Subject: chemical pump for our wafer cleaning benches

Hello,

We build benches that clean silicon wafers, and we need an air-driven bellows pump to circulate the liquid from each bath through its filter and back. We expect to take about 600 a year. It is a premium product: purity and uptime come before price.

The pump must move at least 35 L/min, and reach 0.4 MPa at the outlet from our air supply, which is regulated to 0.5 MPa at most. Filters shed dirt when the flow stops, so keep the pauses short. The benches run day and night, with one overhaul a year, done with hand tools.

The liquids are pure water, hydrofluoric, hydrochloric and sulphuric acid, ammonia and peroxide, at 10 to 60 °C. No metal may touch them. If liquid escapes inside the pump, our controller must know before it reaches the air lines. The room is at 0 to 40 °C and holds acid fumes, so metal outside needs protection.

The space is 450 mm long, 320 mm wide and 330 mm high, with the pump's connections but without tubes and leads. Two fitters lift it in, so please stay under 35 kg. It is held to the deck by M8 bolts; we will drill to your pattern. The outlet tube leaves upward and the inlet tube comes from the side. Both are PFA, 25 mm outside and 22 mm inside, with flared ends. Our air fittings have R 3/8 male threads. The regulator, solenoid valve and 24 V controller belong to the bench, and we will fit the type of valve you need.

The pumps will be built by an ordinary pump maker, with sheet metal work, welding, moulding and machining of metals and plastics, and with the usual foundries, forges, finishers and parts dealers within reach.

Kind regards,
Bench engineering

The designer's answer:

**What one stroke must do**

I size the pump for 40 L/min, to keep some reserve over the 35 asked for. A bellows of 160 mm outside and 116 mm inside works on its mean diameter of 138 mm, which gives 150 cm². With a working stroke of 17.5 mm it moves 0.26 L, so 40 L/min takes about 155 strokes a minute.

Three loads follow from 0.5 MPa of air:

- The end of the housing carries 0.5 × π/4 × 219² = 19 kN, taken at the middle of its seal.
- A bellows pushes with 0.5 × 15,000 = 7.5 kN. Liquid pressure normally balances this. At a mechanical stop, or when the pump runs dry, the moving parts carry all of it.
- At a shut outlet the liquid passages see nearly the full air pressure.

**Two bellows that return each other**

A single bellows delivers half of the time. For 35 L/min on average it must push 70 L/min, which is 3.1 m/s in a 22 mm bore, and then the filter sees no flow at all. It also needs something to pull it open again.

Two bellows back to back solve both. Air squeezes one, rods stretch the other, and a 5/2 valve swaps the air. The flow pauses only at the change-over.

**Keeping the coupling out of the acid**

A shaft through the middle is the shortest coupling, but it runs in the liquid, so it can't be metal. The valves leave 17 mm between them. A PTFE shaft that fills this gap has 227 mm² and would see 33 MPa at a stop, more than PTFE bears. It would also rub in the liquid.

So four stainless rods of 12 mm run outside the bellows, on a circle of 184 mm, and join two stainless plates. They pass only from one air chamber to the other, and no sliding seal touches liquid.

At a stop without liquid pressure, the air bends each plate's thin middle, 152 mm across. Taken as a disc that rests on its edge, a middle of 6.15 mm sees 1.24 × 0.5 × (76 / 6.15)² = 95 MPa. A plate of 10 mm would leave 4.15 mm there and see 208 MPa, about the yield of 304, so the plates are 12 mm thick.

The PTFE body grows more than the steel plates. From 20 to 60 °C the difference at a rod is 92 × 103 × 10⁻⁶ × 40 = 0.4 mm. Each rod therefore runs in a filled PTFE bearing that can slide 0.7 mm either way in a radial slot. The flanks of the four slots still centre the carriage.

**Bellows that bend little**

The bellows are turned from sintered PTFE billet, with walls of 2 mm and eight folds. From mid-stroke to a stop is 11 mm, or 1.4 mm a fold. I estimate 5 to 6 MPa at the roots over the working stroke and a rate of 18 N/mm. Day and night at 35 L/min is about 35 million cycles a year for each bellows, so only a test pump can prove the life.

Split stainless rings hold both ends, since a whole ring can't pass the folds. The rims stand 0.15 mm proud and are squeezed until the rings land.

**Valves inside the bellows**

The four check valves stand inside the bellows, where they add no length. PTFE poppets lift 6 mm from 20 mm seats. A moulded PFA spring presses with 10 mm × 0.05 N/mm = 0.5 N, so a valve opens at 0.5 N / 314 mm² = 1.6 kPa.

Discharge lies 35 mm above the axis to let gas out. Its case, 42 mm across, then clears the bellows' bore by 2 mm, so it can't go higher. The discharge case narrows at its seat, so a reversed poppet won't go home.

**A clamp for plastics that creep**

The housing is a stack: PTFE body, a polypropylene case on each side, and an aluminium end case on each end. Four M10 tie rods hold it together. Their force passes through the inner spigots of the polypropylene cases and the steel base rings, which hold the bellows.

With plain nuts, a rod stretches only about 0.2 mm at 9 kN, so 0.3 mm of creep would take a large part of the clamp. I put twelve disc springs under each nut, three packs of four, and set them from 16.95 to 15.45 mm. I estimate 37 kN in all, and 29 kN after creep at 0 °C, against 19 kN from the air. Packs of three would leave only 22 kN.

With its discs pressed flat, a tie rod would carry 12 kN, or 12,000 / 58 = 207 MPa in its thread. Soft 304 yields at about that, so the tie rods are cut from cold-drawn bar of strength class 70, which yields at 450 MPa.

The housing is split short of the bellows' heads for assembly. With the end cases off, the head rings and plates stand in the open, where they can be screwed together.

**Choosing how to make each piece**

- **Centre body, valve cases, poppets:** PTFE can't be injection moulded, so they are turned, then milled or drilled. The body's passages are straight.
- **End cases:** each holds about 1.2 L of metal. Stainless steel would add some 12 kg to the pump and break the mass limit. Milling from a block would waste two thirds of it. At 1,200 a year a gravity die pays, and asks for draft, fillets and even walls. A green powder coat keeps fumes off.
- **Polypropylene cases:** turned from thick tube.
- **Plates and rods:** turned stainless 304. The rings and feet are laser cut, and the feet are bent once.
- **Union nuts and caps:** injection moulded on unscrewing cores. Ribs keep them from turning with the core.
- **Liquid fittings:** turned from PFA rod.
- **Sleeves and sensor covers:** sawn PVC tube and turned polypropylene.

**Knowing when to turn, and when to stop**

An inductive sensor in each end wall trips 4.5 mm before the stop. At 40 L/min that is 100 ms, and I allow 50 ms for the valve to change over. If it fails to, the plate lands on the end wall. A leak probe stands in a sump at the foot of each end case, 98 mm below the air port.

Sensors, probes, springs, O-rings, steel nuts and screws are bought. O-rings in contact with liquid are FFKM, and those on the air side FKM.

**Order of assembly**

1. Push the bearings into the body from the right, and screw in the loaded valve cases.
2. Seat the bellows with their base rings, then the polypropylene cases.
3. Lay in the head rings, pass the rods through, and screw on the plates. Check that the carriage slides freely.
4. Set each sensor flush with its recess while the end case is open, then fit end cases, feet, sleeves and tie rods.
5. Tighten crosswise to 15.45 mm, let settle and set again. Add fittings, caps, probes and covers.

**Check against the brief**

- **Flow, 35 L/min:** 40 by calculation; to be tested.
- **Outlet pressure, 0.4 MPa:** at the stop the two bellows take 2 × 18 × 11 = 396 N, or 0.03 MPa, which leaves 0.47 before friction; to be tested.
- **Short pauses:** to be tested with the bench's valve.
- **Air at 0.5 MPa:** to be proof tested. Once cold and crept, the clamp keeps 29 kN against 19 kN, and the springs are set again at room temperature after the first hot run. This takes creep as 0.3 mm, which must be tested at the full 37 kN.
- **No wetted metal:** met; only PTFE, PFA and FFKM are wetted.
- **Liquids at 10 to 60 °C, room at 0 to 40 °C:** the fits allow for it; seals and clamp to be tested.
- **Leak warning:** missed for pure water, else to be tested. The probe needs liquid that pools and conducts; pure water hardly conducts, and spray may leave with the exhaust air first. An optical sensor must replace each probe, and a trap at each air port must drain spray to it. What has to be worked out is a sump where the bright plate and walls can't mislead the sensor's tip, and the shape and volume of the trap.
- **Fumes:** not shown. Each tie rod nut has a cap and each sensor a cover; without them, coated spring stacks and stainless sensor bodies would stand open. But the covers leave 0.5 mm round the leads' grommets, and the sleeves 0.7 mm at each end. A fume test must show whether these gaps need seals.
- **Size:** met as drawn, 397 × 284 × 294 mm in a space of 450 × 320 × 330; each trap, with its air fitting, must fit into the 68.6 mm between its port and the end of that space. **Mass:** met, 28.5 kg against 35.
- **Tubes, air fittings, M8 bolts:** met; flare fittings for 25 × 22 mm tube point up and to the side, Rp 3/8 ports take the R 3/8 threads, and the feet have four 9 mm holes, 366.8 × 116 mm apart.
- **Yearly overhaul:** hand tools suffice, as spanners of 10 to 36 mm, a 5 mm key and bare hands undo every joint; bellows life to be tested. Running dry or onto the stops puts full air pressure on the bellows' walls, and neither may last. So the bench needs a spring-returned 3/2 valve ahead of the 5/2 valve, which vents the pump whenever it has no power. The controller cuts that power when, after priming, the sensors trip too soon after each other, as in a dry pump, or when the next one fails to trip in time, as at a stop. Both limits are to be found by test. Priming itself needs low air pressure, to be found by test.
- **Price:** not costed.

Other trade-offs: gas above the discharge valve clears only as the flow sweeps it, and some liquid stays in the folds when drained. Still open: nothing stops a suction poppet and its spring from being fitted the wrong way round, and then the valve lets liquid through only backwards. A step round its seat, like the one in the discharge case, must bar this before release. Flushing instructions come with each pump. Pure water must flush acid from the folds before an overhaul. Strong sulphuric acid heats up violently in water, so cold dilute acid must go through first.

The model below doesn't have the optical sensors, the traps and the step at the suction seats yet. Next:

1. Work out, draw and test the leak warning and the suction step.
2. Test clamp, plates, venting and fume protection. Both steps hold up release.

design.py (build123d, millimetres) builds the pieces and their assembly, and ends with product, the parts list, where each made piece names the folder of its shop programs.

FILE: design.py
"""Air-driven double-bellows chemical pump, 40 L/min. Round pieces are built along their own z."""
from math import radians, tan

from build123d import *


# The stack
AXIS_H = 124
BODY_D, BODY_HALF, MID_L, CUP_L = 230, 41, 48, 49
FLANGE_W, FLANGE_T, FLANGE_R = 234, 14, 12
CROSS_W, CROSS_H, CROSS_R, CROSS_SLOPE = 44, 4, 14, 30
DRAFT, CAST_FILLET = 1, 3
TAPER = tan(radians(DRAFT))
SPIGOT_D, SPIGOT_L, FLOOR_R = 208, 7, 3
CUP_BORE = SPIGOT_D + 1  # room for the PP spigot to grow at 60 C
PLAY, EDGE, LEAD_IN = 0.3, 0.5, 1  # play of seats, and their chamfers
JOINT_GAP = 0.4  # each intermediate case stays clear of the body's face, so the tie rods press on the base ring

# O-rings: bore and cord; for each cord its groove's width and depth
CASE_RING, FLANGE_RING, HEAD_RING = (216, 3), (132, 3), (144, 3)
PORT_RING, VALVE_RING, ROD_RING, BEARING_RING = (29, 2), (33.5, 2), (12, 2), (15, 2)
SENSOR_RING, PROBE_RING = (7.5, 1.5), (8, 1.5)
GROOVE = {3: (4, 2.3), 2: (2.7, 1.5), 1.5: (2, 1.15)}

# Bellows: 150 cm2, 18 N/mm. The sensors trip 4.5 before each stop, which is 100 ms at 40 L/min;
# a change-over of 50 ms leaves a working stroke of 17.5, or 0.26 L, and 155 strokes a minute
STROKE = 22
BELLOWS_D, BELLOWS_BORE, FOLDS, FOLD_WALL, FOLD_TIP = 160, 116, 8, 2, 2.5
OUTER_GAP, INNER_GAP, INNER_ROOT_R = 2, 3.3, 0.8
RIM_D, BASE_RIM_T, HEAD_RIM_T, NECK_D = 152, 8, 6, 123
NIP = 0.15  # both rims stand proud of their seats, and are drawn so; tie rods and screws squeeze them until the rings land
FOLD_PITCH = 2 * FOLD_WALL + INNER_GAP + OUTER_GAP
FOLDS_L = FOLDS * FOLD_PITCH - OUTER_GAP
MID_BORE = BELLOWS_D + 4

# Ring plates, actuation plates, coupling rods and their bearings
RING_T, BASE_RING_T, RING_BORE, RING_SPLIT, RING_PASS = 6, 5.5, 124, 0.4, 14
PLATE_D, PLATE_T, BASE_RING_D = 202, 12, SPIGOT_D - 2 * PLAY
HEAD_SEAT_D, HEAD_SEAT_L = RIM_D + 0.5, HEAD_RIM_T - NIP  # room for the PTFE head to grow at 60 C
ROD_D, ROD_CIRCLE, RODS, ROD_ANGLE, ROD_HOLE, ROD_PASS, ROD_LEAD = 12, 184, 4, 45, 13.5, 15, (0.7, 2)
ROD_FLATS, ROD_FLAT_L, ROD_FLAT_Z = 10, 10, 103
SCREW_D, SCREW_L, SCREW_HOLE, SCREW_SINK, ROD_TAP_L, ROD_DRILL_L = 6, 12, 6.6, (11, 6.5), 10, 14
RING_SCREWS, RING_SCREW_ANGLE, RING_SCREW_CIRCLE = 8, 22.5, 172
# Each bearing fits its rod and the flanks of a radial slot. The four slots centre the carriage and let
# the PTFE body grow or shrink 0.4 past the steel plates; the outer O-ring seals on the slot's floor
BEARING_D, BEARING_L, BEARING_EDGE, BEARING_FIT, BEARING_SHIFT, BEARING_END_PLAY = 22, 50, 0.3, 0.1, 0.7, 0.15
BEARING_BORE, ROD_GROOVE_D, ROD_GROOVE_Z = ROD_D + BEARING_FIT, 15.5, 8
GREASE_D, GREASE_Z = 13, (11, 17)  # a store of PFPE grease beside the rod's O-ring

# Check valves; the discharge valve stands as high as the bellows allows, to let gas out
SUCTION_Y, DISCHARGE_Y, VALVE_FLOOR, CHAMBER_L, CHAMBER_D, LIFT = -24, 35, 18, 54, 29.4, 6
SEAT_D, SEAT_CHAMFER, KEY_D, KEY_L = 20, 1, 28, 11
CASE_D, CASE_END, CASE_FLATS, CASE_FLAT_L, CASE_GLAND_D = 42, 6, 36, 8, 37
CASE_THREAD, CASE_PITCH, CASE_THREAD_L, CASE_TAP_L, CASE_RELIEF = 36, 1.5, 16, 20, (33.8, 3)
POPPET_D, POPPET_NECK_D, POPPET_NECK_L, POPPET_NOSE = 29, 23, 17, 3
POPPET_BORE, POPPET_FLOOR, WINDOW_D, WINDOW_Z, POCKET_D, POCKET_Z = 17, 3, 10, 10, 25.6, 22
SPRING_D, SPRING_WIRE, SPRING_FREE, SPRING_SEAT_L = 25, 3, 44, 2
SPRING_BORE = SPRING_D - 2 * SPRING_WIRE
SPRING_L = CHAMBER_L + SPRING_SEAT_L - POCKET_Z  # fitted: 0.5 N on the seat, so the valve opens at 1.6 kPa
POPPET_L, POPPET_CONE = CHAMBER_L - LIFT, POPPET_NOSE + (POPPET_NECK_D - SEAT_D) / 2 - SEAT_CHAMFER

# Liquid ports: flare fittings for PFA tube 25 x 22; each nut stands where it would clamp the tube's wall
TUBE_D, TUBE_BORE = 25, 22
TUBE_WALL = (TUBE_D - TUBE_BORE) / 2
SPOT_D, OUTLET_SPOT, INLET_SPOT, INLET_DROP = 62, 110, 107, 17
PORT_THREAD, PORT_PITCH, PORT_TAP_L, PORT_L = CASE_THREAD, CASE_PITCH, 22, 26  # ISO 261 M36 x 1.5
OUTLET_L, INLET_L = OUTLET_SPOT - DISCHARGE_Y + 8, INLET_SPOT + 8  # passages
STUD_L, STUD_RELIEF, THREAD_LEAD, FITTING_FLATS, FITTING_FLAT_Z = 18, CASE_RELIEF, 1, 36, 8
FITTING_D, FITTING_PITCH, FITTING_RELIEF, UNION_Z = 40, 2, (37, 4), 22
FLARE_D, FLARE_ROOT, FLARE_TIP, FLARE_CONE = 28, 40, 55, 2
UNION_D, UNION_L, UNION_CHAMFER, RIBS, RIB_D, RIB_H, RIB_BLEND = 47, 38, 6, 20, 7, 0.7, 2
UNION_WALL, UNION_THREAD_L, COLLAR_D, COLLAR_Z = 3.5, 28, 34, 28.5
UNION_HOLE, COLLAR_BORE = TUBE_D + PLAY, FLARE_D + 2 * TUBE_WALL + PLAY
UNION_HOLE_Z = FLARE_TIP - FLARE_CONE - UNION_Z + (FLARE_D - UNION_HOLE) / 2 + TUBE_WALL * 2 ** 0.5

# Tie rods, caps and feet
TIE_SQUARE, TIE_D, TIE_OUT = 178, 10, 31
TIE_THREAD_L, TIE_CHAMFER, TIE_HOLE = 30, 1, 11
SLEEVE_D, SLEEVE_WALL, SLEEVE_GAP = 14, 1.5, 0.7
# Disc springs, set from 16.95 to 15.45 under each nut: 37 kN on 3 mm of travel. At 0 C and after 0.3 of creep
# 29 kN are left, against 19 kN from the air; at 60 C they stay short of flat
DISC_D, DISC_BORE, DISC_T, DISC_FREE, NESTED, PACKS, SPRING_WASHER_H = 23, 10.2, 1.25, 1.9, 4, 3, 15.45
CAP_D, CAP_L, CAP_CHAMFER = 34, 37, 7
CAP_WALL, CAP_BOSS_Z, CAP_RIB_T, CAP_RIB_Z = 2.5, 24.5, 1.2, 28
FOOT_W, FOOT_H, FOOT_L, FOOT_T = 230, 54, 42, 4
FOOT_WINDOW_D, FOOT_WINDOW_PITCH, FOOT_WINDOW_Z, BOLT_HOLE, BOLT_PITCH, BOLT_OUT = 24, 34, 30, 9, 116, 27

# Ports in the end wall
AIR_THREAD, AIR_PITCH = 16.66, 1.337  # ISO 7 Rp 3/8: parallel like G3/8, it takes the same R 3/8 fittings as the taper Rc 3/8
SENSOR_D, SENSOR_PITCH, SENSOR_L, SENSOR_UP, GROMMET_D, GROMMET_L, WASHER_T = 12, 1, 43, 56, 5, 12, 2
NOSE_D, NOSE_L, NOSE_SEAT_L, NOSE_LEAD = 10, 6.5, 3.6, 0.9  # the sensor's plain nose seals ahead of its thread
RECESS_D, RECESS_L, SENSOR_SPOT_D, SENSOR_SPOT_L = 30, 1.5, 28, 1  # its tip is set flush with the recess
PROBE_D, PROBE_DOWN, PROBE_IN, PROBE_OUT, PROBE_SPOT_D, SUMP_D = 8, 98, 9, 20, 18, 12
COVER_D, COVER_L, COVER_CHAMFER = 26, 39, 2
COVER_BORE, COVER_BORE_L, COVER_TAP_L, COVER_DRILL_L, COVER_HOLE = 22, 14, 33, 36, 6

# Places along the axis, from the middle of the pump
MID_X = BODY_HALF + JOINT_GAP
MOUTH_X = MID_X + MID_L
WALL_X = MOUTH_X + CUP_L
END_L = CUP_L + FLANGE_T + CROSS_H
PAD_X = MOUTH_X + END_L
BASE_RING_X = MID_X - SPIGOT_L - BASE_RING_T
STEP_X = BASE_RING_X - NIP
GROOVE_X = BASE_RING_X - BASE_RIM_T
PLATE_X = WALL_X - STROKE / 2 - PLATE_T
BEARING_X = STEP_X - BEARING_L
SLOT_X = BEARING_X - BEARING_END_PLAY
SLEEVE_L = 2 * (WALL_X - SLEEVE_GAP)
UPPER_TIE_L = 2 * (PAD_X + TIE_OUT)
LOWER_TIE_L = UPPER_TIE_L + 2 * FOOT_T

# Heights in the bellows, the valve cases and the end case
HEAD_Z = PLATE_X - NIP - GROOVE_X
BELLOWS_L = HEAD_Z + HEAD_RIM_T
FOLDS_Z = (BASE_RIM_T + BASE_RING_T + HEAD_Z - RING_T - FOLDS_L) / 2
CASE_MOUTH = VALVE_FLOOR - BODY_HALF
CASE_FLOOR = CASE_MOUTH + CHAMBER_L
CASE_L = CASE_FLOOR + CASE_END
SENSOR_TIP, SENSOR_SEAT = CUP_L + RECESS_L, CUP_L + FLANGE_T - SENSOR_SPOT_L
SENSOR_CORE_Z, SENSOR_TAP_Z = SENSOR_TIP + NOSE_SEAT_L + NOSE_LEAD, SENSOR_TIP + NOSE_L - EDGE

# Bores as (diameter, z), from the mouth. The discharge case narrows at its seat, so that it takes a poppet nose first only
SUCTION_BORE = [(CHAMBER_D, CASE_MOUTH), (CHAMBER_D, CASE_FLOOR), (POCKET_D, CASE_FLOOR), (POCKET_D, CASE_FLOOR + SPRING_SEAT_L),
                (SPRING_BORE, CASE_FLOOR + SPRING_SEAT_L), (SPRING_BORE, CASE_L + 1)]
DISCHARGE_BORE = [(CHAMBER_D, CASE_MOUTH), (CHAMBER_D, CASE_FLOOR - KEY_L), (KEY_D, CASE_FLOOR - KEY_L), (KEY_D, CASE_FLOOR),
                  (SEAT_D + 2 * SEAT_CHAMFER, CASE_FLOOR), (SEAT_D, CASE_FLOOR + SEAT_CHAMFER), (SEAT_D, CASE_L + 1)]

# The two spot faces of the centre body, whose y is up
OUTLET = Plane((0, OUTLET_SPOT, 0), z_dir=(0, 1, 0)).location
INLET = Plane((-INLET_SPOT, -INLET_DROP, 0), z_dir=(-1, 0, 0)).location
CUT = Mode.SUBTRACT


def disc(d, z0, z1, mode=Mode.ADD):
    with Locations((0, 0, (z0 + z1) / 2)):
        Cylinder(d / 2, abs(z1 - z0), mode=mode)


def turned(*points, mode=Mode.ADD):
    """Revolves an outline of (diameter, z) points."""
    with BuildSketch(Plane.XZ) as section:
        Polygon(*[(d / 2, z) for d, z in points], align=None)
    revolve(section.sketch, Axis.Z, mode=mode)


def bored(points):
    turned((0, points[0][1]), *points, (0, points[-1][1]), mode=CUT)


def ring(bore, d, z0, z1, mode=Mode.ADD):
    turned((bore, z0), (d, z0), (d, z1), (bore, z1), mode=mode)


def cone(d, z0, z1, mode=Mode.ADD):
    """A round that widens by the draft from z0 to z1."""
    turned((0, z0), (d, z0), (d + 2 * TAPER * (z1 - z0), z1), (0, z1), mode=mode)


def hexagon(flats, z0, z1, mode=Mode.ADD):
    with BuildSketch(Plane.XY.offset(z0)) as section:
        RegularPolygon(flats / 2, 6, major_radius=False)
    extrude(section.sketch, z1 - z0, mode=mode)


def rim(part, d, z):
    """The round edge of that diameter at that height."""
    return [e for e in part.edges().filter_by(GeomType.CIRCLE)
            if abs(2 * e.radius - d) < 0.01 and abs(e.arc_center.Z - z) < 0.01]


def face_groove(o_ring, gap=0):
    """Bore, outside and depth of an O-ring's groove, in a face that stands gap off its mate."""
    width, depth = GROOVE[o_ring[1]]
    return sum(o_ring) - width, sum(o_ring) + width, depth - gap


def rod_places():
    return PolarLocations(ROD_CIRCLE / 2, RODS, ROD_ANGLE)


def screw_places():
    return PolarLocations(RING_SCREW_CIRCLE / 2, RING_SCREWS, RING_SCREW_ANGLE)


def tie_places():
    return GridLocations(TIE_SQUARE, TIE_SQUARE, 2, 2)


def make_centre_body():
    with BuildPart() as body:
        disc(BODY_D, 0, BODY_HALF)
        # stepped groove for the bellows flange and the base ring; the flange's O-ring backs up the pressed land inside it
        ring(BELLOWS_BORE - PLAY, SPIGOT_D, STEP_X, BODY_HALF, CUT)
        ring(BELLOWS_BORE - PLAY, RIM_D, GROOVE_X, STEP_X, CUT)
        chamfer(rim(body, BELLOWS_BORE - PLAY, BODY_HALF), LEAD_IN)
        for (bore, outside, depth), z in ((face_groove(CASE_RING, JOINT_GAP - NIP), BODY_HALF), (face_groove(FLANGE_RING), GROOVE_X)):
            ring(bore, outside, z - depth, z, CUT)
        # valve bores: the suction poppet's seat below, the discharge spring's seat above
        with Locations((0, SUCTION_Y), (0, DISCHARGE_Y)):
            disc(CASE_THREAD - CASE_PITCH, VALVE_FLOOR, BODY_HALF, CUT)
            disc(CASE_THREAD, BODY_HALF - CASE_TAP_L, BODY_HALF, CUT)
            disc(CASE_GLAND_D, BODY_HALF - CASE_RELIEF[1], BODY_HALF, CUT)
        with Locations((0, SUCTION_Y)):
            Hole(SEAT_D / 2)
        with Locations((0, DISCHARGE_Y)):
            Hole(SPRING_BORE / 2)
            disc(POCKET_D, VALVE_FLOOR - SPRING_SEAT_L, VALVE_FLOOR, CUT)
        chamfer(rim(body, SEAT_D, VALVE_FLOOR), SEAT_CHAMFER)
        chamfer(rim(body, CASE_GLAND_D, BODY_HALF), EDGE)
        mirror(about=Plane.XY)
        with BuildSketch(Plane.XY.offset(SLOT_X)), rod_places():
            SlotCenterToCenter(2 * BEARING_SHIFT, BEARING_D)
        extrude(amount=STEP_X - SLOT_X, mode=CUT)
        with rod_places():
            Hole(ROD_HOLE / 2)
        for port, reach in ((OUTLET, OUTLET_L), (INLET, INLET_L)):
            with Locations(port):
                disc(SPOT_D, 0, BODY_D / 2, CUT)
                disc(PORT_THREAD, 0, -PORT_TAP_L, CUT)
                disc(PORT_THREAD - PORT_PITCH, 0, -PORT_L, CUT)
                disc(TUBE_BORE, 0, -reach, CUT)
    return body.part


def make_intermediate_case():
    with BuildPart() as case:
        disc(BODY_D, 0, MID_L)
        disc(SPIGOT_D - PLAY, -SPIGOT_L, MID_L + SPIGOT_L)
        chamfer(rim(case, SPIGOT_D - PLAY, -SPIGOT_L) + rim(case, SPIGOT_D - PLAY, MID_L + SPIGOT_L), EDGE)
        Hole(MID_BORE / 2)
        with rod_places():
            Hole(ROD_PASS / 2)
    return case.part


def end_case_outside(stock=0):
    """Cup, flange and raised cross as they are cast, with stock on the mouth and on the cross."""
    with BuildPart() as casting:
        disc(2 * FLANGE_W, CUP_L, CUP_L + FLANGE_T)
        with BuildSketch(Plane.XY.offset(CUP_L + FLANGE_T)) as cross:
            for angle in (45, -45):
                Rectangle(1.5 * FLANGE_W, CROSS_W, rotation=angle)
            fillet(cross.vertices().sort_by_distance((0, 0))[:4], CROSS_R)
        extrude(amount=CROSS_H + stock, taper=CROSS_SLOPE)
        fillet(casting.faces().filter_by(Plane.XY).sort_by(Axis.Z)[1].inner_wires().edges(), CAST_FILLET)
        cone(BODY_D - 2 * TAPER * stock, -stock, CUP_L)
        fillet(rim(casting, BODY_D + 2 * TAPER * CUP_L, CUP_L), CAST_FILLET)
        with BuildPart(mode=Mode.INTERSECT):
            with BuildSketch(Plane.XY.offset(CUP_L)):
                RectangleRounded(FLANGE_W, FLANGE_W, FLANGE_R)
            extrude(amount=END_L, taper=DRAFT)
            mirror(about=Plane.XY.offset(CUP_L))
    return casting.part


def make_end_case():
    bore, outside, depth = face_groove(CASE_RING)
    gland_w, gland_l = GROOVE[PROBE_RING[1]]
    core = SENSOR_D - SENSOR_PITCH
    with BuildPart() as case:
        add(end_case_outside())
        disc(CUP_BORE, 0, CUP_L, CUT)
        fillet(rim(case, CUP_BORE, CUP_L), FLOOR_R)
        ring(bore, outside, 0, depth, CUT)
        with tie_places():
            Hole(TIE_HOLE / 2)
        Hole(AIR_THREAD / 2)
        with Locations((0, SENSOR_UP)):
            Hole(NOSE_D / 2)
            with Locations((0, 0, SENSOR_CORE_Z - NOSE_LEAD / 2)):
                Cone(NOSE_D / 2, core / 2, NOSE_LEAD, mode=CUT)
            disc(core, SENSOR_CORE_Z, END_L, CUT)
            disc(SENSOR_D, SENSOR_TAP_Z, END_L, CUT)
            disc(SENSOR_SPOT_D, SENSOR_SEAT, END_L, CUT)
        # the leak probe's electrodes stand in a sump at the foot of the bore
        with Locations((0, -PROBE_DOWN)):
            Hole(PROBE_D / 2)
            disc(SUMP_D, 0, SENSOR_SEAT - PROBE_IN, CUT)
            disc(PROBE_D + 2 * gland_w, SENSOR_SEAT - gland_l, END_L, CUT)
            disc(PROBE_SPOT_D, SENSOR_SEAT, END_L, CUT)
        # recesses let the air behind the plate and keep metal off the sensor's tip
        with Locations((0, 0), (0, SENSOR_UP)):
            disc(RECESS_D, CUP_L, SENSOR_TIP, CUT)
    return case.part


def make_bellows():
    first = FOLDS_Z + FOLD_WALL + INNER_GAP / 2
    deep = (BELLOWS_D - BELLOWS_BORE) / 2 - FOLD_TIP
    with BuildPart() as bellows:
        disc(RIM_D - PLAY, 0, BASE_RIM_T)
        disc(NECK_D, BASE_RIM_T, HEAD_Z)
        disc(BELLOWS_D, FOLDS_Z, FOLDS_Z + FOLDS_L)
        disc(RIM_D - PLAY, HEAD_Z, BELLOWS_L - GROOVE[HEAD_RING[1]][1])
        disc(HEAD_RING[0], HEAD_Z, BELLOWS_L)
        disc(BELLOWS_BORE, 0, HEAD_Z, CUT)
        chamfer(rim(bellows, RIM_D - PLAY, 0), LEAD_IN)
        fillet(rim(bellows, NECK_D, FOLDS_Z) + rim(bellows, NECK_D, FOLDS_Z + FOLDS_L), OUTER_GAP / 2)
        with BuildSketch(Plane.XZ):
            with Locations([(BELLOWS_D / 2, first + (k + 0.5) * FOLD_PITCH) for k in range(FOLDS - 1)]):
                SlotOverall(2 * deep, OUTER_GAP)
            with Locations([(BELLOWS_BORE / 2, first + k * FOLD_PITCH) for k in range(FOLDS)]):
                RectangleRounded(2 * deep, INNER_GAP, INNER_ROOT_R)
        revolve(axis=Axis.Z, mode=CUT)
    return bellows.part


def make_base_ring_half():
    with BuildPart() as half:
        ring(RING_BORE, BASE_RING_D, 0, BASE_RING_T)
        split(bisect_by=Plane.XZ.offset(-RING_SPLIT / 2), keep=Keep.BOTTOM)
        with rod_places():
            Hole(RING_PASS / 2)
    return half.part


def make_head_ring_half():
    with BuildPart() as half:
        ring(RING_BORE, PLATE_D, 0, RING_T)
        split(bisect_by=Plane.XZ.offset(-RING_SPLIT / 2), keep=Keep.BOTTOM)
        with rod_places():
            Hole(ROD_HOLE / 2)
        with screw_places():
            Hole(SCREW_D / 2)
    return half.part


def make_actuation_plate():
    with BuildPart() as plate:
        disc(PLATE_D, 0, PLATE_T)
        disc(HEAD_SEAT_D, 0, HEAD_SEAT_L, CUT)
        chamfer(rim(plate, PLATE_D, 0) + rim(plate, PLATE_D, PLATE_T) + rim(plate, HEAD_SEAT_D, 0), EDGE)
        with Locations((0, 0, PLATE_T)):
            for places in (rod_places, screw_places):
                with places():
                    CounterBoreHole(SCREW_HOLE / 2, SCREW_SINK[0] / 2, SCREW_SINK[1])
    return plate.part


def make_coupling_rod():
    with BuildPart() as rod:
        turned((0, 0), (ROD_D, 0), (ROD_D, PLATE_X - ROD_LEAD[1]), (ROD_D - 2 * ROD_LEAD[0], PLATE_X), (0, PLATE_X))
        disc(SCREW_D - 1, PLATE_X - ROD_DRILL_L, PLATE_X, CUT)
        disc(SCREW_D, PLATE_X - ROD_TAP_L, PLATE_X, CUT)
        mirror(about=Plane.XY)
        with Locations((0, 0, ROD_FLAT_Z)), GridLocations(0, ROD_FLATS + ROD_D, 1, 2):
            Box(ROD_D, ROD_D, ROD_FLAT_L, mode=CUT)  # spanner flats, on the end that never passes the O-ring
    return rod.part


def make_seal_bearing():
    width = GROOVE[ROD_RING[1]][0]
    bore, outside, depth = face_groove(BEARING_RING, BEARING_END_PLAY)
    with BuildPart() as bearing:
        ring(BEARING_BORE, BEARING_D - BEARING_FIT, 0, BEARING_L)
        chamfer(bearing.edges().filter_by(GeomType.CIRCLE), BEARING_EDGE)
        ring(BEARING_BORE, ROD_GROOVE_D, ROD_GROOVE_Z - width / 2, ROD_GROOVE_Z + width / 2, CUT)
        ring(BEARING_BORE, GREASE_D, *GREASE_Z, CUT)
        ring(bore, outside, 0, depth, CUT)
    return bearing.part


def valve_case(bore):
    # the lip is screwed down on the floor of the body's bore and shuts the thread off; the shoulder stays clear
    core, relief = CASE_RELIEF
    with BuildPart() as case:
        disc(CASE_D, PLAY, CASE_L - CASE_FLAT_L)
        hexagon(CASE_FLATS, CASE_L - CASE_FLAT_L, CASE_L)
        disc(core, CASE_MOUTH, PLAY)
        turned((0, -CASE_THREAD_L), (core, -CASE_THREAD_L), (CASE_THREAD, THREAD_LEAD - CASE_THREAD_L), (CASE_THREAD, -relief), (0, -relief))
        chamfer(rim(case, core, CASE_MOUTH), EDGE)
        bored(bore)
    return case.part


def make_suction_valve_case():
    return valve_case(SUCTION_BORE)


def make_discharge_valve_case():
    return valve_case(DISCHARGE_BORE)


def make_poppet():
    with BuildPart() as poppet:
        disc(POPPET_NECK_D, -POPPET_NOSE, POPPET_NECK_L)
        chamfer(rim(poppet, POPPET_NECK_D, -POPPET_NOSE), POPPET_CONE)
        disc(POPPET_D, POPPET_NECK_L, POPPET_L)
        chamfer(rim(poppet, POPPET_D, POPPET_NECK_L), EDGE)
        disc(POPPET_BORE, POPPET_FLOOR, POPPET_L, CUT)
        disc(POCKET_D, POCKET_Z, POPPET_L, CUT)
        with Locations((0, 0, WINDOW_Z)):
            for turn in ((90, 0, 0), (0, 90, 0)):
                Cylinder(WINDOW_D / 2, POPPET_D, rotation=turn, mode=CUT)
    return poppet.part


def make_fitting():
    gland_l, neck = GROOVE[PORT_RING[1]][1], UNION_Z - FITTING_RELIEF[1]
    with BuildPart() as fitting:
        disc(FITTING_D, PLAY, FLARE_ROOT)
        turned((0, -STUD_L), (STUD_RELIEF[0], -STUD_L), (PORT_THREAD, THREAD_LEAD - STUD_L), (PORT_THREAD, -STUD_RELIEF[1]), (0, -STUD_RELIEF[1]))
        disc(STUD_RELIEF[0], gland_l - PORT_L, PLAY)
        disc(PORT_RING[0], -PORT_L, 0)  # the tip is screwed down on the port's floor, ahead of its O-ring
        disc(FLARE_D, 0, FLARE_TIP)
        chamfer(rim(fitting, FLARE_D, FLARE_TIP), FLARE_CONE)
        chamfer(rim(fitting, FITTING_D, FLARE_ROOT), THREAD_LEAD)
        ring(FITTING_RELIEF[0], FITTING_D, neck, UNION_Z, CUT)
        with Locations((0, 0, (FITTING_FLAT_Z + UNION_Z) / 2)), GridLocations(0, FITTING_FLATS + FITTING_D, 1, 2):
            Box(FITTING_D, FITTING_D, UNION_Z - FITTING_FLAT_Z, mode=CUT)  # spanner flats
        Hole(TUBE_BORE / 2)
    return fitting.part


def dome(d, length, bevel, mode=Mode.ADD):
    """A drafted round with a bevelled, blended end."""
    r = d / 2 - TAPER * (length - bevel)
    with BuildSketch(Plane.XZ) as section:
        Polygon((0, 0), (d / 2, 0), (r, length - bevel), (r - bevel, length), (0, length), align=None)
        fillet([v for v in section.vertices() if v.X > 1 and v.Y > 1], bevel / 2)
    revolve(section.sketch, Axis.Z, mode=mode)


def make_union_nut():
    with BuildPart() as nut:
        with BuildSketch() as grip:
            Circle(UNION_D / 2 - RIB_H)
            with PolarLocations((UNION_D - RIB_D) / 2, RIBS):
                Circle(RIB_D / 2)
            fillet(grip.vertices().sort_by_distance((0, 0))[:2 * RIBS], RIB_BLEND)
        extrude(amount=UNION_L, taper=DRAFT)
        dome(UNION_D + RIB_H, UNION_L, UNION_CHAMFER, Mode.INTERSECT)
        dome(FITTING_D - FITTING_PITCH, UNION_L - UNION_WALL, UNION_CHAMFER / 2, CUT)
        disc(FITTING_D, 0, UNION_THREAD_L, CUT)
        # a collar closes round the flared tube, and a cone one tube wall off the nose's clamps it
        disc(COLLAR_D, COLLAR_Z, UNION_L - UNION_WALL)
        bored([(COLLAR_BORE, 0), (COLLAR_BORE, UNION_HOLE_Z - (COLLAR_BORE - UNION_HOLE) / 2), (UNION_HOLE, UNION_HOLE_Z)])
        cone(UNION_HOLE, UNION_HOLE_Z, UNION_L, CUT)
    return nut.part


def make_cap():
    roof = CAP_L - CAP_WALL
    with BuildPart() as cap:
        dome(CAP_D, CAP_L, CAP_CHAMFER)
        with BuildPart(mode=CUT):
            dome(CAP_D - 2 * CAP_WALL, roof, CAP_CHAMFER - CAP_WALL / 2)
            # ribs hold the cap on the mould's core while the thread pin unscrews
            with BuildSketch(Plane.XY.offset(CAP_RIB_Z)):
                for angle in (0, 90):
                    Rectangle(CAP_D, CAP_RIB_T, rotation=angle)
            extrude(amount=CAP_L - CAP_RIB_Z, taper=-DRAFT, mode=CUT)
        cone(TIE_D + 2 * CAP_WALL, CAP_BOSS_Z, roof)  # boss that screws on the tie rod
        disc(TIE_D, 0, roof, CUT)
    return cap.part


def make_sensor_cover():
    with BuildPart() as cover:
        disc(COVER_D, 0, COVER_L)
        chamfer(rim(cover, COVER_D, COVER_L), COVER_CHAMFER)
        disc(COVER_BORE, 0, COVER_BORE_L, CUT)
        disc(SENSOR_D, 0, COVER_TAP_L, CUT)
        disc(SENSOR_D - SENSOR_PITCH, 0, COVER_DRILL_L, CUT)
        Hole(COVER_HOLE / 2)
    return cover.part


def make_lower_tie_rod():
    return make_upper_tie_rod(LOWER_TIE_L)


def make_upper_tie_rod(length=UPPER_TIE_L):
    with BuildPart() as rod:
        Cylinder(TIE_D / 2, length)
        chamfer(rod.edges().filter_by(GeomType.CIRCLE), TIE_CHAMFER)
    return rod.part


def make_sleeve():
    with BuildPart() as sleeve:
        ring(SLEEVE_D - 2 * SLEEVE_WALL, SLEEVE_D, -SLEEVE_L / 2, SLEEVE_L / 2)
    return sleeve.part


def make_foot():
    with BuildPart() as foot:
        with BuildSketch(Plane.XZ) as angle:
            Polygon((0, 0), (FOOT_L, 0), (FOOT_L, FOOT_T), (FOOT_T, FOOT_T), (FOOT_T, FOOT_H), (0, FOOT_H), align=None)
            fillet(angle.vertices().sort_by_distance((FOOT_T, FOOT_T))[0], FOOT_T)
            fillet(angle.vertices().sort_by_distance((0, 0))[0], 2 * FOOT_T)
        extrude(amount=FOOT_W / 2, both=True)
        with Locations(Location((0, 0, AXIS_H - TIE_SQUARE / 2), (0, 90, 0))), GridLocations(0, TIE_SQUARE, 1, 2):
            Hole(TIE_HOLE / 2)
        with Locations(Location((0, 0, FOOT_WINDOW_Z), (0, 90, 0))), GridLocations(0, FOOT_WINDOW_PITCH, 1, 3):
            Hole(FOOT_WINDOW_D / 2)
        with Locations((BOLT_OUT, 0)), GridLocations(0, BOLT_PITCH, 1, 2):
            Hole(BOLT_HOLE / 2)
    return foot.part


# Bought parts
def make_o_ring(bore, cord):
    with BuildPart() as seal:
        Torus((bore + cord) / 2, cord / 2)
    return seal.part


def make_valve_spring():
    with BuildPart() as spring:
        ring(SPRING_BORE, SPRING_D, 0, SPRING_L)  # the room of its coils
    return spring.part


def make_sensor_washer():
    with BuildPart() as washer:
        ring(13, 20, 0, WASHER_T)
    return washer.part


def make_spring_washer():
    # the packs face each other in turn, and the nested discs of each are drawn as one
    pack = SPRING_WASHER_H / PACKS
    rise = pack - NESTED * DISC_T
    with BuildPart() as stack:
        for k in range(PACKS):
            inner, outer = (0, rise) if k % 2 else (rise, 0)
            under = [(DISC_BORE, inner), (DISC_BORE + 2, inner), (DISC_D - 2, outer), (DISC_D, outer)]
            turned(*[(d, z + k * pack) for d, z in under], *[(d, z + (k + 1) * pack - rise) for d, z in under[::-1]])
    return stack.part


def make_tie_nut():
    with BuildPart() as nut:
        hexagon(16, 0, 8.4)
        turned((0, 0), (15.5, 0), (19, 1), (19, 7.4), (15.5, 8.4), (0, 8.4), mode=Mode.INTERSECT)
        Hole(TIE_D / 2)
    return nut.part


def make_sensor_nut():
    with BuildPart() as nut:
        hexagon(18, 0, 6)
        Hole(SENSOR_D / 2)
    return nut.part


def make_screw():
    with BuildPart() as screw:
        disc(10, 0, 6)
        disc(SCREW_D, -SCREW_L, 0)
        hexagon(5, 2.7, 6, CUT)
    return screw.part


def make_sensor():
    width, depth = GROOVE[SENSOR_RING[1]]
    with BuildPart() as sensor:
        disc(NOSE_D - 0.1, 0, NOSE_L)
        ring(NOSE_D - 2 * depth, NOSE_D, (NOSE_SEAT_L - width) / 2, (NOSE_SEAT_L + width) / 2, CUT)
        disc(SENSOR_D, NOSE_L, SENSOR_L)
        chamfer(rim(sensor, SENSOR_D, SENSOR_L), 1)
        disc(GROMMET_D, SENSOR_L, SENSOR_L + GROMMET_L)
    return sensor.part


def make_leak_probe():
    with BuildPart() as probe:
        disc(PROBE_D, -PROBE_IN, PROBE_OUT)
        disc(14, 0, 10)
        hexagon(12, 10, 17)
        with GridLocations(4, 0, 2, 1):
            disc(1.5, -PROBE_IN - 3, -PROBE_IN)
    return probe.part


if __name__ == "__main__":
    right = Plane.YZ.shift_origin((0, 0, AXIS_H)).location
    left = Rot(Z=180) * right
    sides, flip = (right, left), Rot(Y=180)
    ports = (right * OUTLET, right * INLET)
    halves = (Rot(), Rot(Z=180))
    rods = [right * p for p in rod_places()]
    ties = [right * p for p in tie_places()]
    # lower front, upper front, lower rear, upper rear; first on the right, then on the left
    tie_ends = [t * end * Pos(Z=PAD_X + foot) for end in (Rot(), flip) for t, foot in zip(ties, (FOOT_T, 0) * 2)]
    # suction, then discharge; first on the right, then on the left
    seats = [s * p for s in sides for p in (Pos(0, SUCTION_Y, VALVE_FLOOR), Pos(0, DISCHARGE_Y, VALVE_FLOOR + CHAMBER_L) * flip)]
    cases = [s * Pos(0, y, BODY_HALF) for s in sides for y in (SUCTION_Y, DISCHARGE_Y)]
    sensors = [s * Pos(0, SENSOR_UP, MOUTH_X + SENSOR_SEAT) for s in sides]
    probes = [s * Pos(0, -PROBE_DOWN, MOUTH_X + SENSOR_SEAT) for s in sides]
    screws = [s * p for s in sides for p in (*screw_places(), *rod_places())]

    def copies(piece, places, z=0):
        return [place * Pos(Z=z) * piece for place in places]

    assembly = Compound(children=[
        right * make_centre_body(),  # Centre body-1
        *copies(make_intermediate_case(), sides, MID_X),  # Intermediate case
        *copies(make_end_case(), sides, MOUTH_X),  # End case
        *copies(make_bellows(), sides, GROOVE_X),  # Bellows
        *copies(make_base_ring_half(), [s * h for s in sides for h in halves], BASE_RING_X),  # Base ring half
        *copies(make_head_ring_half(), [s * h for s in sides for h in halves], PLATE_X - NIP - RING_T),  # Head ring half
        *copies(make_actuation_plate(), sides, PLATE_X),  # Actuation plate
        *copies(make_coupling_rod(), rods),  # Coupling rod
        *copies(make_seal_bearing(), rods, BEARING_X),  # Seal bearing
        *copies(make_suction_valve_case(), cases[0::2]),  # Suction valve case
        *copies(make_discharge_valve_case(), cases[1::2]),  # Discharge valve case
        *copies(make_poppet(), seats),  # Poppet
        *copies(make_fitting(), ports),  # Fitting
        *copies(make_union_nut(), ports, UNION_Z),  # Union nut
        *copies(make_lower_tie_rod(), ties[0::2]),  # Lower tie rod
        *copies(make_upper_tie_rod(), ties[1::2]),  # Upper tie rod
        *copies(make_sleeve(), ties),  # Sleeve
        *copies(make_cap(), tie_ends),  # Cap
        *copies(make_foot(), [h * Pos(X=PAD_X) for h in halves]),  # Foot
        *copies(make_sensor_cover(), sensors),  # Sensor cover
        *copies(make_valve_spring(), seats, POCKET_Z),  # Valve spring
        *copies(make_spring_washer(), tie_ends),  # Spring washer
        *copies(make_tie_nut(), tie_ends, SPRING_WASHER_H),  # Tie nut
        *copies(make_screw(), screws, PLATE_X + PLATE_T - SCREW_SINK[1]),  # Plate screw, thread lock
        *copies(make_sensor(), sensors, SENSOR_TIP - SENSOR_SEAT),  # Proximity sensor
        *copies(make_sensor_washer(), sensors),  # Sensor washer
        *copies(make_sensor_nut(), sensors, WASHER_T),  # Sensor nut
        *copies(make_leak_probe(), probes),  # Leak probe
        *copies(make_o_ring(*CASE_RING), [s * p for s in sides for p in (Pos(Z=MID_X - NIP / 2) * flip, Pos(Z=MOUTH_X))], GROOVE[3][1] / 2),  # Case O-ring
        *copies(make_o_ring(*FLANGE_RING), sides, GROOVE_X - GROOVE[3][1] / 2),  # Flange O-ring
        *copies(make_o_ring(*HEAD_RING), sides, GROOVE_X + BELLOWS_L - GROOVE[3][1] / 2),  # Head O-ring
        *copies(make_o_ring(*ROD_RING), rods, BEARING_X + ROD_GROOVE_Z),  # Rod O-ring
        *copies(make_o_ring(*BEARING_RING), rods, SLOT_X + GROOVE[2][1] / 2),  # Bearing O-ring
        *copies(make_o_ring(*VALVE_RING), cases, -CASE_RELIEF[1] / 2),  # Valve O-ring
        *copies(make_o_ring(*PORT_RING), ports, GROOVE[2][1] / 2 - PORT_L),  # Port O-ring
        *copies(make_o_ring(*SENSOR_RING), sensors, SENSOR_TIP + NOSE_SEAT_L / 2 - SENSOR_SEAT),  # Sensor O-ring
        *copies(make_o_ring(*PROBE_RING), probes, -GROOVE[1.5][1] / 2),  # Probe O-ring
    ])

    def each(piece, *numbers):
        return [f"{piece}-{n}" for n in numbers]

    def at(place, z=0):
        return list((place * Pos(Z=z)).position)

    def way(place):
        return [round(v) for v in Plane(place).z_dir]

    def put(names, side, travel=120):
        return {"put": names, "from": side, "travel": travel}

    def made(name, material, finish, **more):
        return {name: {"folder": name.lower().replace(" ", "_"), "material": material, "finish": finish, **more}}

    def o_ring(size, rubber):
        return {"bought": "ORING {}x{}".format(*size), "material": f"rubber {rubber}", "finish": "black rubber"}

    def thread(male, d, pitch, start, end):
        return {"male": male, "d": d, "pitch": pitch, "from": start, "to": end}

    SCREW, STEEL, WHITE = "Plate screw, thread lock", "stainless steel 304", "#f4f1ec plastic"
    PLUS_X, MINUS_X, UP, DOWN, FOUR = [1, 0, 0], [-1, 0, 0], [0, 0, 1], [0, 0, -1], (1, 2, 3, 4)
    ENDS = ((1, PLUS_X, MINUS_X), (2, MINUS_X, PLUS_X))
    VALVES = ("right suction", "right discharge", "left suction", "left discharge")
    CASES = [f"{kind} valve case-{n}" for n in (1, 2) for kind in ("Suction", "Discharge")]

    order = [{"put": ["Centre body-1"]}]
    for n in FOUR:
        order += [{"group": f"bearing {n}", "steps": [{"put": each("Seal bearing", n)}, put(each("Rod O-ring", n), MINUS_X),
                                                      put(each("Bearing O-ring", n), MINUS_X)]},
                  put([f"@bearing {n}"], PLUS_X)]
    for n in FOUR:
        _, out, back = ENDS[n > 2]
        inside = ("Valve spring", "Poppet") if n % 2 else ("Poppet", "Valve spring")
        order += [{"group": f"valve {n}", "steps": [{"put": [CASES[n - 1]]}, *[put(each(p, n), back) for p in ("Valve O-ring", *inside)]]},
                  put([f"@valve {n}"], out)]
    for n, out, back in ENDS:
        order += [put(each("Flange O-ring", n), out),
                  {"group": f"bellows {n}", "steps": [{"put": each("Bellows", n)}, put(each("Head O-ring", n), out),
                                                      put(each("Base ring half", 2 * n - 1), UP), put(each("Base ring half", 2 * n), DOWN)]},
                  put([f"@bellows {n}"], out), put(each("Case O-ring", 2 * n - 1), out), put(each("Intermediate case", n), out)]
    # each pair of rods lines up the loose rings and carries the head ring halves that were just laid in
    order += [put(each("Head ring half", 1, 3), UP), put(each("Coupling rod", 1, 2), PLUS_X, 260),
              put(each("Head ring half", 2, 4), DOWN), put(each("Coupling rod", 3, 4), PLUS_X, 260)]
    for n, out, back in ENDS:
        order += [put(each("Actuation plate", n), out), put(each(SCREW, *range(12 * n - 11, 12 * n + 1)), out)]
    # a sensor is set and locked while its end case is still open
    for n, out, back in ENDS:
        order += [{"group": f"sensor {n}", "steps": [{"put": each("Proximity sensor", n)}, put(each("Sensor O-ring", n), back)]},
                  {"group": f"end {n}", "steps": [{"put": each("End case", n)}, put(each("Case O-ring", 2 * n), back), put([f"@sensor {n}"], out),
                                                  put(each("Sensor washer", n), out), put(each("Sensor nut", n), out)]},
                  put([f"@end {n}"], out), put(each("Foot", n), out)]
    order += [put(each("Sleeve", 1, 2), [0, -1, 0]), put(each("Sleeve", 3, 4), [0, 1, 0]),
              put(each("Lower tie rod", 1, 2) + each("Upper tie rod", 1, 2), PLUS_X, 400)]
    for n, out, back in ENDS:
        order += [put(each(p, *range(4 * n - 3, 4 * n + 1)), out) for p in ("Spring washer", "Tie nut")]
    for n, out, back in ENDS:
        order += [put(each(p, n), way(ports[n - 1])) for p in ("Port O-ring", "Fitting", "Union nut")]
        order += [put(each("Cap", *range(4 * n - 3, 4 * n + 1)), out), put(each("Probe O-ring", n), out), put(each("Leak probe", n), out)]
    order += [put(each("Sensor cover", n), out) for n, out, back in ENDS]

    def stroke(to, seconds):
        """One stroke: the bellows that closes delivers, the other one fills."""
        lifts = (LIFT, 0, 0, LIFT) if to > 0 else (0, LIFT, LIFT, 0)
        return [{"move": dict(zip(VALVES, lifts)), "seconds": 0.2}, {"move": {"stroke": to}, "seconds": seconds}]

    def coil(x, rx, ry, start, turn, lift):
        """A loose loop of lead that lies on the body, round the outlet."""
        plan = [Vector(1, 0).rotate(Axis.Z, start + turn * k / 8) for k in range(9)]
        return [[x + rx * p.X, ry * p.Y, AXIS_H + ((BODY_D / 2 + lift) ** 2 - (ry * p.Y) ** 2) ** 0.5] for p in plan]

    def lead(unit, place, kind, d, cores, length, path, wrap=None):
        return {"name": f"{unit} lead", "after": "Leak probe-2",
                "ends": {"unit": {"on": unit, "by": "lead", "at": at(place), "out": way(place)},
                         "controller": {"by": "open", "at": path[-1], "out": [0, -1, 0]}},
                "holds": {"wrap": {"at": wrap, "along": [0, -1, 0]}} if wrap else {},
                "runs": [{"via": ["unit", WRAP_L, "wrap"], "cover": "clear spiral"}] * bool(wrap) + [["wrap" if wrap else "unit", length, *path[:-1], "controller"]],
                "cables": [{"kind": kind, "d": d, "from": "unit", "to": "controller",
                            "cores": [[net, str(pin), str(pin), colour, 0.02] for pin, (net, colour) in enumerate(cores, 1)]}]}

    WRAP_L = 76  # a clear spiral guards the right sensor's lead where it leaves the cover
    SENSOR_LEAD = ("3x0.2 black cable", 4, [("+24V", "brown"), ("0V", "blue"), ("END", "black")])
    PROBE_LEAD = ("2x0.14 grey cable", 3, [("LEAK", "white"), ("0V", "blue")])
    sensor_ends = [s * Pos(Z=SENSOR_TIP + SENSOR_L + GROMMET_L - SENSOR_SEAT) for s in sensors]
    probe_ends = [p * Pos(Z=PROBE_OUT) for p in probes]
    harnesses = [
        lead("Proximity sensor-1", sensor_ends[0], *SENSOR_LEAD, 987, [
            [187, -115, 140], [140, -160, 135], [80, -160, 180], [25, -100, 228], [-18, -32, 241],
            [-42, 12, 246], *coil(-32, 98, 68, 112, 260, 5), [58, 89, 226], [40, 170, 200]], wrap=[213, -56, 163]),
        lead("Proximity sensor-2", sensor_ends[1], *SENSOR_LEAD, 290, [
            [-210, 0, 172], [-212, 2, 140], [-187, 30, 90], [-207, 70, 20], [-202, 125, 3], [-182, 170, 3]]),
        lead("Leak probe-1", probe_ends[0], *PROBE_LEAD, 982, [
            [190, -3, 38], [182, -50, 70], [167, -120, 95], [130, -150, 120], [95, -135, 195], [90, -89, 228], [72, -25, 248],
            *coil(-28, 64, 45, 45, 300, 9), [38, 89, 230], [30, 170, 210]]),
        lead("Leak probe-2", probe_ends[1], *PROBE_LEAD, 872, [
            [-190, 3, 38], [-177, 50, 60], [-167, 120, 95], [-135, 148, 130], [-112, 130, 200], [-118, 89, 229], [-124, 35, 248],
            *coil(-40, 84, 74, 190, 150, 12), [55, 30, 247], [66, 89, 232], [55, 170, 205]]),
    ]

    product = {
        "name": "Air-driven bellows chemical pump",
        "yearly": 600,
        "pieces": {
            **made("Centre body", "PTFE", WHITE),
            **made("Intermediate case", "PP", "#c9cbcd plastic"),
            **made("End case", "aluminium A356", "#2f8444 paint"),
            **made("Bellows", "PTFE", WHITE),
            **made("Base ring half", STEEL, "stainless steel"),
            **made("Head ring half", STEEL, "stainless steel"),
            **made("Actuation plate", STEEL, "stainless steel"),
            **made("Coupling rod", STEEL, "stainless steel"),
            **made("Seal bearing", "PTFE", WHITE),  # a filled bearing grade
            **made("Suction valve case", "PTFE", WHITE),
            **made("Discharge valve case", "PTFE", WHITE),
            **made("Poppet", "PTFE", WHITE),
            **made("Fitting", "PFA", "#dbe1e8 plastic"),
            **made("Union nut", "PFA", "#dbe1e8 plastic"),
            **made("Lower tie rod", STEEL, "stainless steel"),  # cold-drawn bar, strength class 70
            **made("Upper tie rod", STEEL, "stainless steel"),  # cold-drawn bar, strength class 70
            **made("Sleeve", "PVC", "#b9b3b3 plastic"),
            **made("Cap", "PP", "#dcdad4 plastic"),
            **made("Foot", STEEL, "#9498a2 paint"),
            **made("Sensor cover", "PP", "#dcdad4 plastic"),
            "Valve spring": {"bought": f"compression spring, wire {SPRING_WIRE}, outer {SPRING_D}, free length {SPRING_FREE}, 4 active coils, closed ends, 0.05 N/mm",
                             "material": "PFA", "finish": WHITE, "grams": 6},
            "Spring washer": {"bought": f"disc spring stack EN 16983, {PACKS} packs of {NESTED} discs {DISC_D} x {DISC_BORE} x {DISC_T}, each {DISC_FREE} high when free, zinc flake coated",
                              "material": "spring steel", "finish": "zinc steel"},
            "Tie nut": {"bought": "ISO4032 M10", "material": STEEL},
            SCREW: {"bought": f"ISO4762 M{SCREW_D}x{SCREW_L}", "material": STEEL},
            "Proximity sensor": {"bought": "inductive proximity sensor M12x1, pressure-proof with O-ring nose 10, 6 mm range, factor 1, 24 V 0.25 W, with lead",
                                 "finish": "stainless steel", "material": STEEL, "grams": 30,
                                 "threads": [thread(True, SENSOR_D, SENSOR_PITCH, [0, 0, SENSOR_L], [0, 0, NOSE_L])]},
            "Sensor washer": {"bought": "small washer ISO 7092, 13 x 20 x 2", "material": STEEL, "finish": "stainless steel"},
            "Sensor nut": {"bought": "ISO4035 M12x1", "material": STEEL},
            "Leak probe": {"bought": "two-electrode leak sensor M8x1, 24 V, with lead", "material": "PVDF", "finish": "grey plastic", "grams": 8,
                           "threads": [thread(True, PROBE_D, SENSOR_PITCH, [0, 0, 0], [0, 0, -PROBE_IN])]},
            "Case O-ring": o_ring(CASE_RING, "FKM"),
            "Flange O-ring": o_ring(FLANGE_RING, "FFKM"),
            "Head O-ring": o_ring(HEAD_RING, "FKM"),
            "Rod O-ring": o_ring(ROD_RING, "FKM"),
            "Bearing O-ring": o_ring(BEARING_RING, "FKM"),
            "Valve O-ring": o_ring(VALVE_RING, "FFKM"),
            "Port O-ring": o_ring(PORT_RING, "FFKM"),
            "Sensor O-ring": o_ring(SENSOR_RING, "FKM"),
            "Probe O-ring": o_ring(PROBE_RING, "FKM"),
        },
        "bodies": {"frame": ["Centre body-1"],
                   "carriage": each("Actuation plate", 1, 2) + each("Head ring half", *FOUR) + each("Coupling rod", *FOUR)
                   + each("Head O-ring", 1, 2) + each(SCREW, *range(1, len(screws) + 1)),
                   **{f"{valve} poppet": each("Poppet", n) for n, valve in zip(FOUR, VALVES)}},
        "joints": [{"name": "stroke", "type": "slide", "on": "frame", "moves": "carriage", "at": at(rods[0]), "axis": PLUS_X,
                    "range": [-STROKE / 2, STROKE / 2], "holds_by": "load"},
                   *[{"name": valve, "type": "slide", "on": "frame", "moves": f"{valve} poppet", "at": at(seat), "axis": way(seat),
                      "range": [0, LIFT]} for valve, seat in zip(VALVES, seats)]],
        "stops": [{"joint": "stroke", "at": STROKE / 2, "between": ["Actuation plate-1", "End case-1"]},
                  {"joint": "stroke", "at": -STROKE / 2, "between": ["Actuation plate-2", "End case-2"]},
                  *[{"joint": valve, "at": lift, "between": [f"Poppet-{n}", stop]} for n, valve in zip(FOUR, VALVES)
                    for lift, stop in zip((0, LIFT) if n % 2 else (LIFT, 0), ("Centre body-1", CASES[n - 1]))]],
        # a bellows is free at mid-stroke and clamped at both ends: its head and that O-ring travel with the plate
        "springs": [*[{"copy": f"Bellows-{n}", "from": ["frame", at(side, GROOVE_X)], "to": ["carriage", at(side, GROOVE_X + BELLOWS_L)]}
                      for n, side in zip(FOUR, sides)],
                    *[{"copy": f"Valve spring-{n}", "from": ["frame", at(seat, POCKET_Z + SPRING_L)], "to": [f"{valve} poppet", at(seat, POCKET_Z)]}
                      for n, valve, seat in zip(FOUR, VALVES, seats)]],
        "order": order,
        "show": stroke(STROKE / 2, 0.6) + stroke(-STROKE / 2, 1.2) + stroke(STROKE / 2, 1.2) + stroke(-STROKE / 2, 1.2)
        + stroke(STROKE / 2, 1.2),
        "harnesses": harnesses,
        "spec": {
            "size": [2 * (PAD_X + FOOT_L), FLANGE_W / 2 + INLET_SPOT + UNION_Z + UNION_L, AXIS_H + OUTLET_SPOT + UNION_Z + UNION_L],
            "grams": 28500, "bar": 5, "range_c": [10, 60], "celsius": [0, 60], "volts": 24, "watts": 0.5,
            "wetted": ["Centre body-1", *CASES] + [c for p in ("Bellows", "Fitting") for c in each(p, 1, 2)]
            + [c for p in ("Poppet", "Valve spring", "Valve O-ring") for c in each(p, *FOUR)],
            "meets": ["HF", "HCl", "H2SO4", "NH4OH", "H2O2"],
            "mates": [*[[f"End case-{n}", "G3/8", at(side, PAD_X), way(side)] for n, side in zip(FOUR, sides)],
                      *[[f"Fitting-{n}", "flare nose for PFA 25 x 22", at(port, FLARE_TIP), way(port)] for n, port in zip(FOUR, ports)],
                      *[[foot, f"holes {BOLT_PITCH}"] for foot in each("Foot", 1, 2)]],
            "loads": [{"in": case, "bar": 5} for p in ("End case", "Intermediate case") for case in each(p, 1, 2)]
            + [{"in": "Centre body-1", "bar": 5}],  # stalled against a shut outlet
            "flows": [{"of": "acid", "bar": 5, "in": at(ports[1], FLARE_ROOT), "out": at(ports[0], FLARE_ROOT),
                       "open": dict.fromkeys(pair, LIFT), "shut": dict.fromkeys(pair, 0)} for pair in (VALVES[:2], VALVES[2:])]
            + [{"of": "air", "bar": 5, "in": at(side, PAD_X - CROSS_H), "out": at(side * Pos(Y=ROD_CIRCLE / 2), MOUTH_X + 2 * SPIGOT_L)}
               for side in sides],
        },
    }
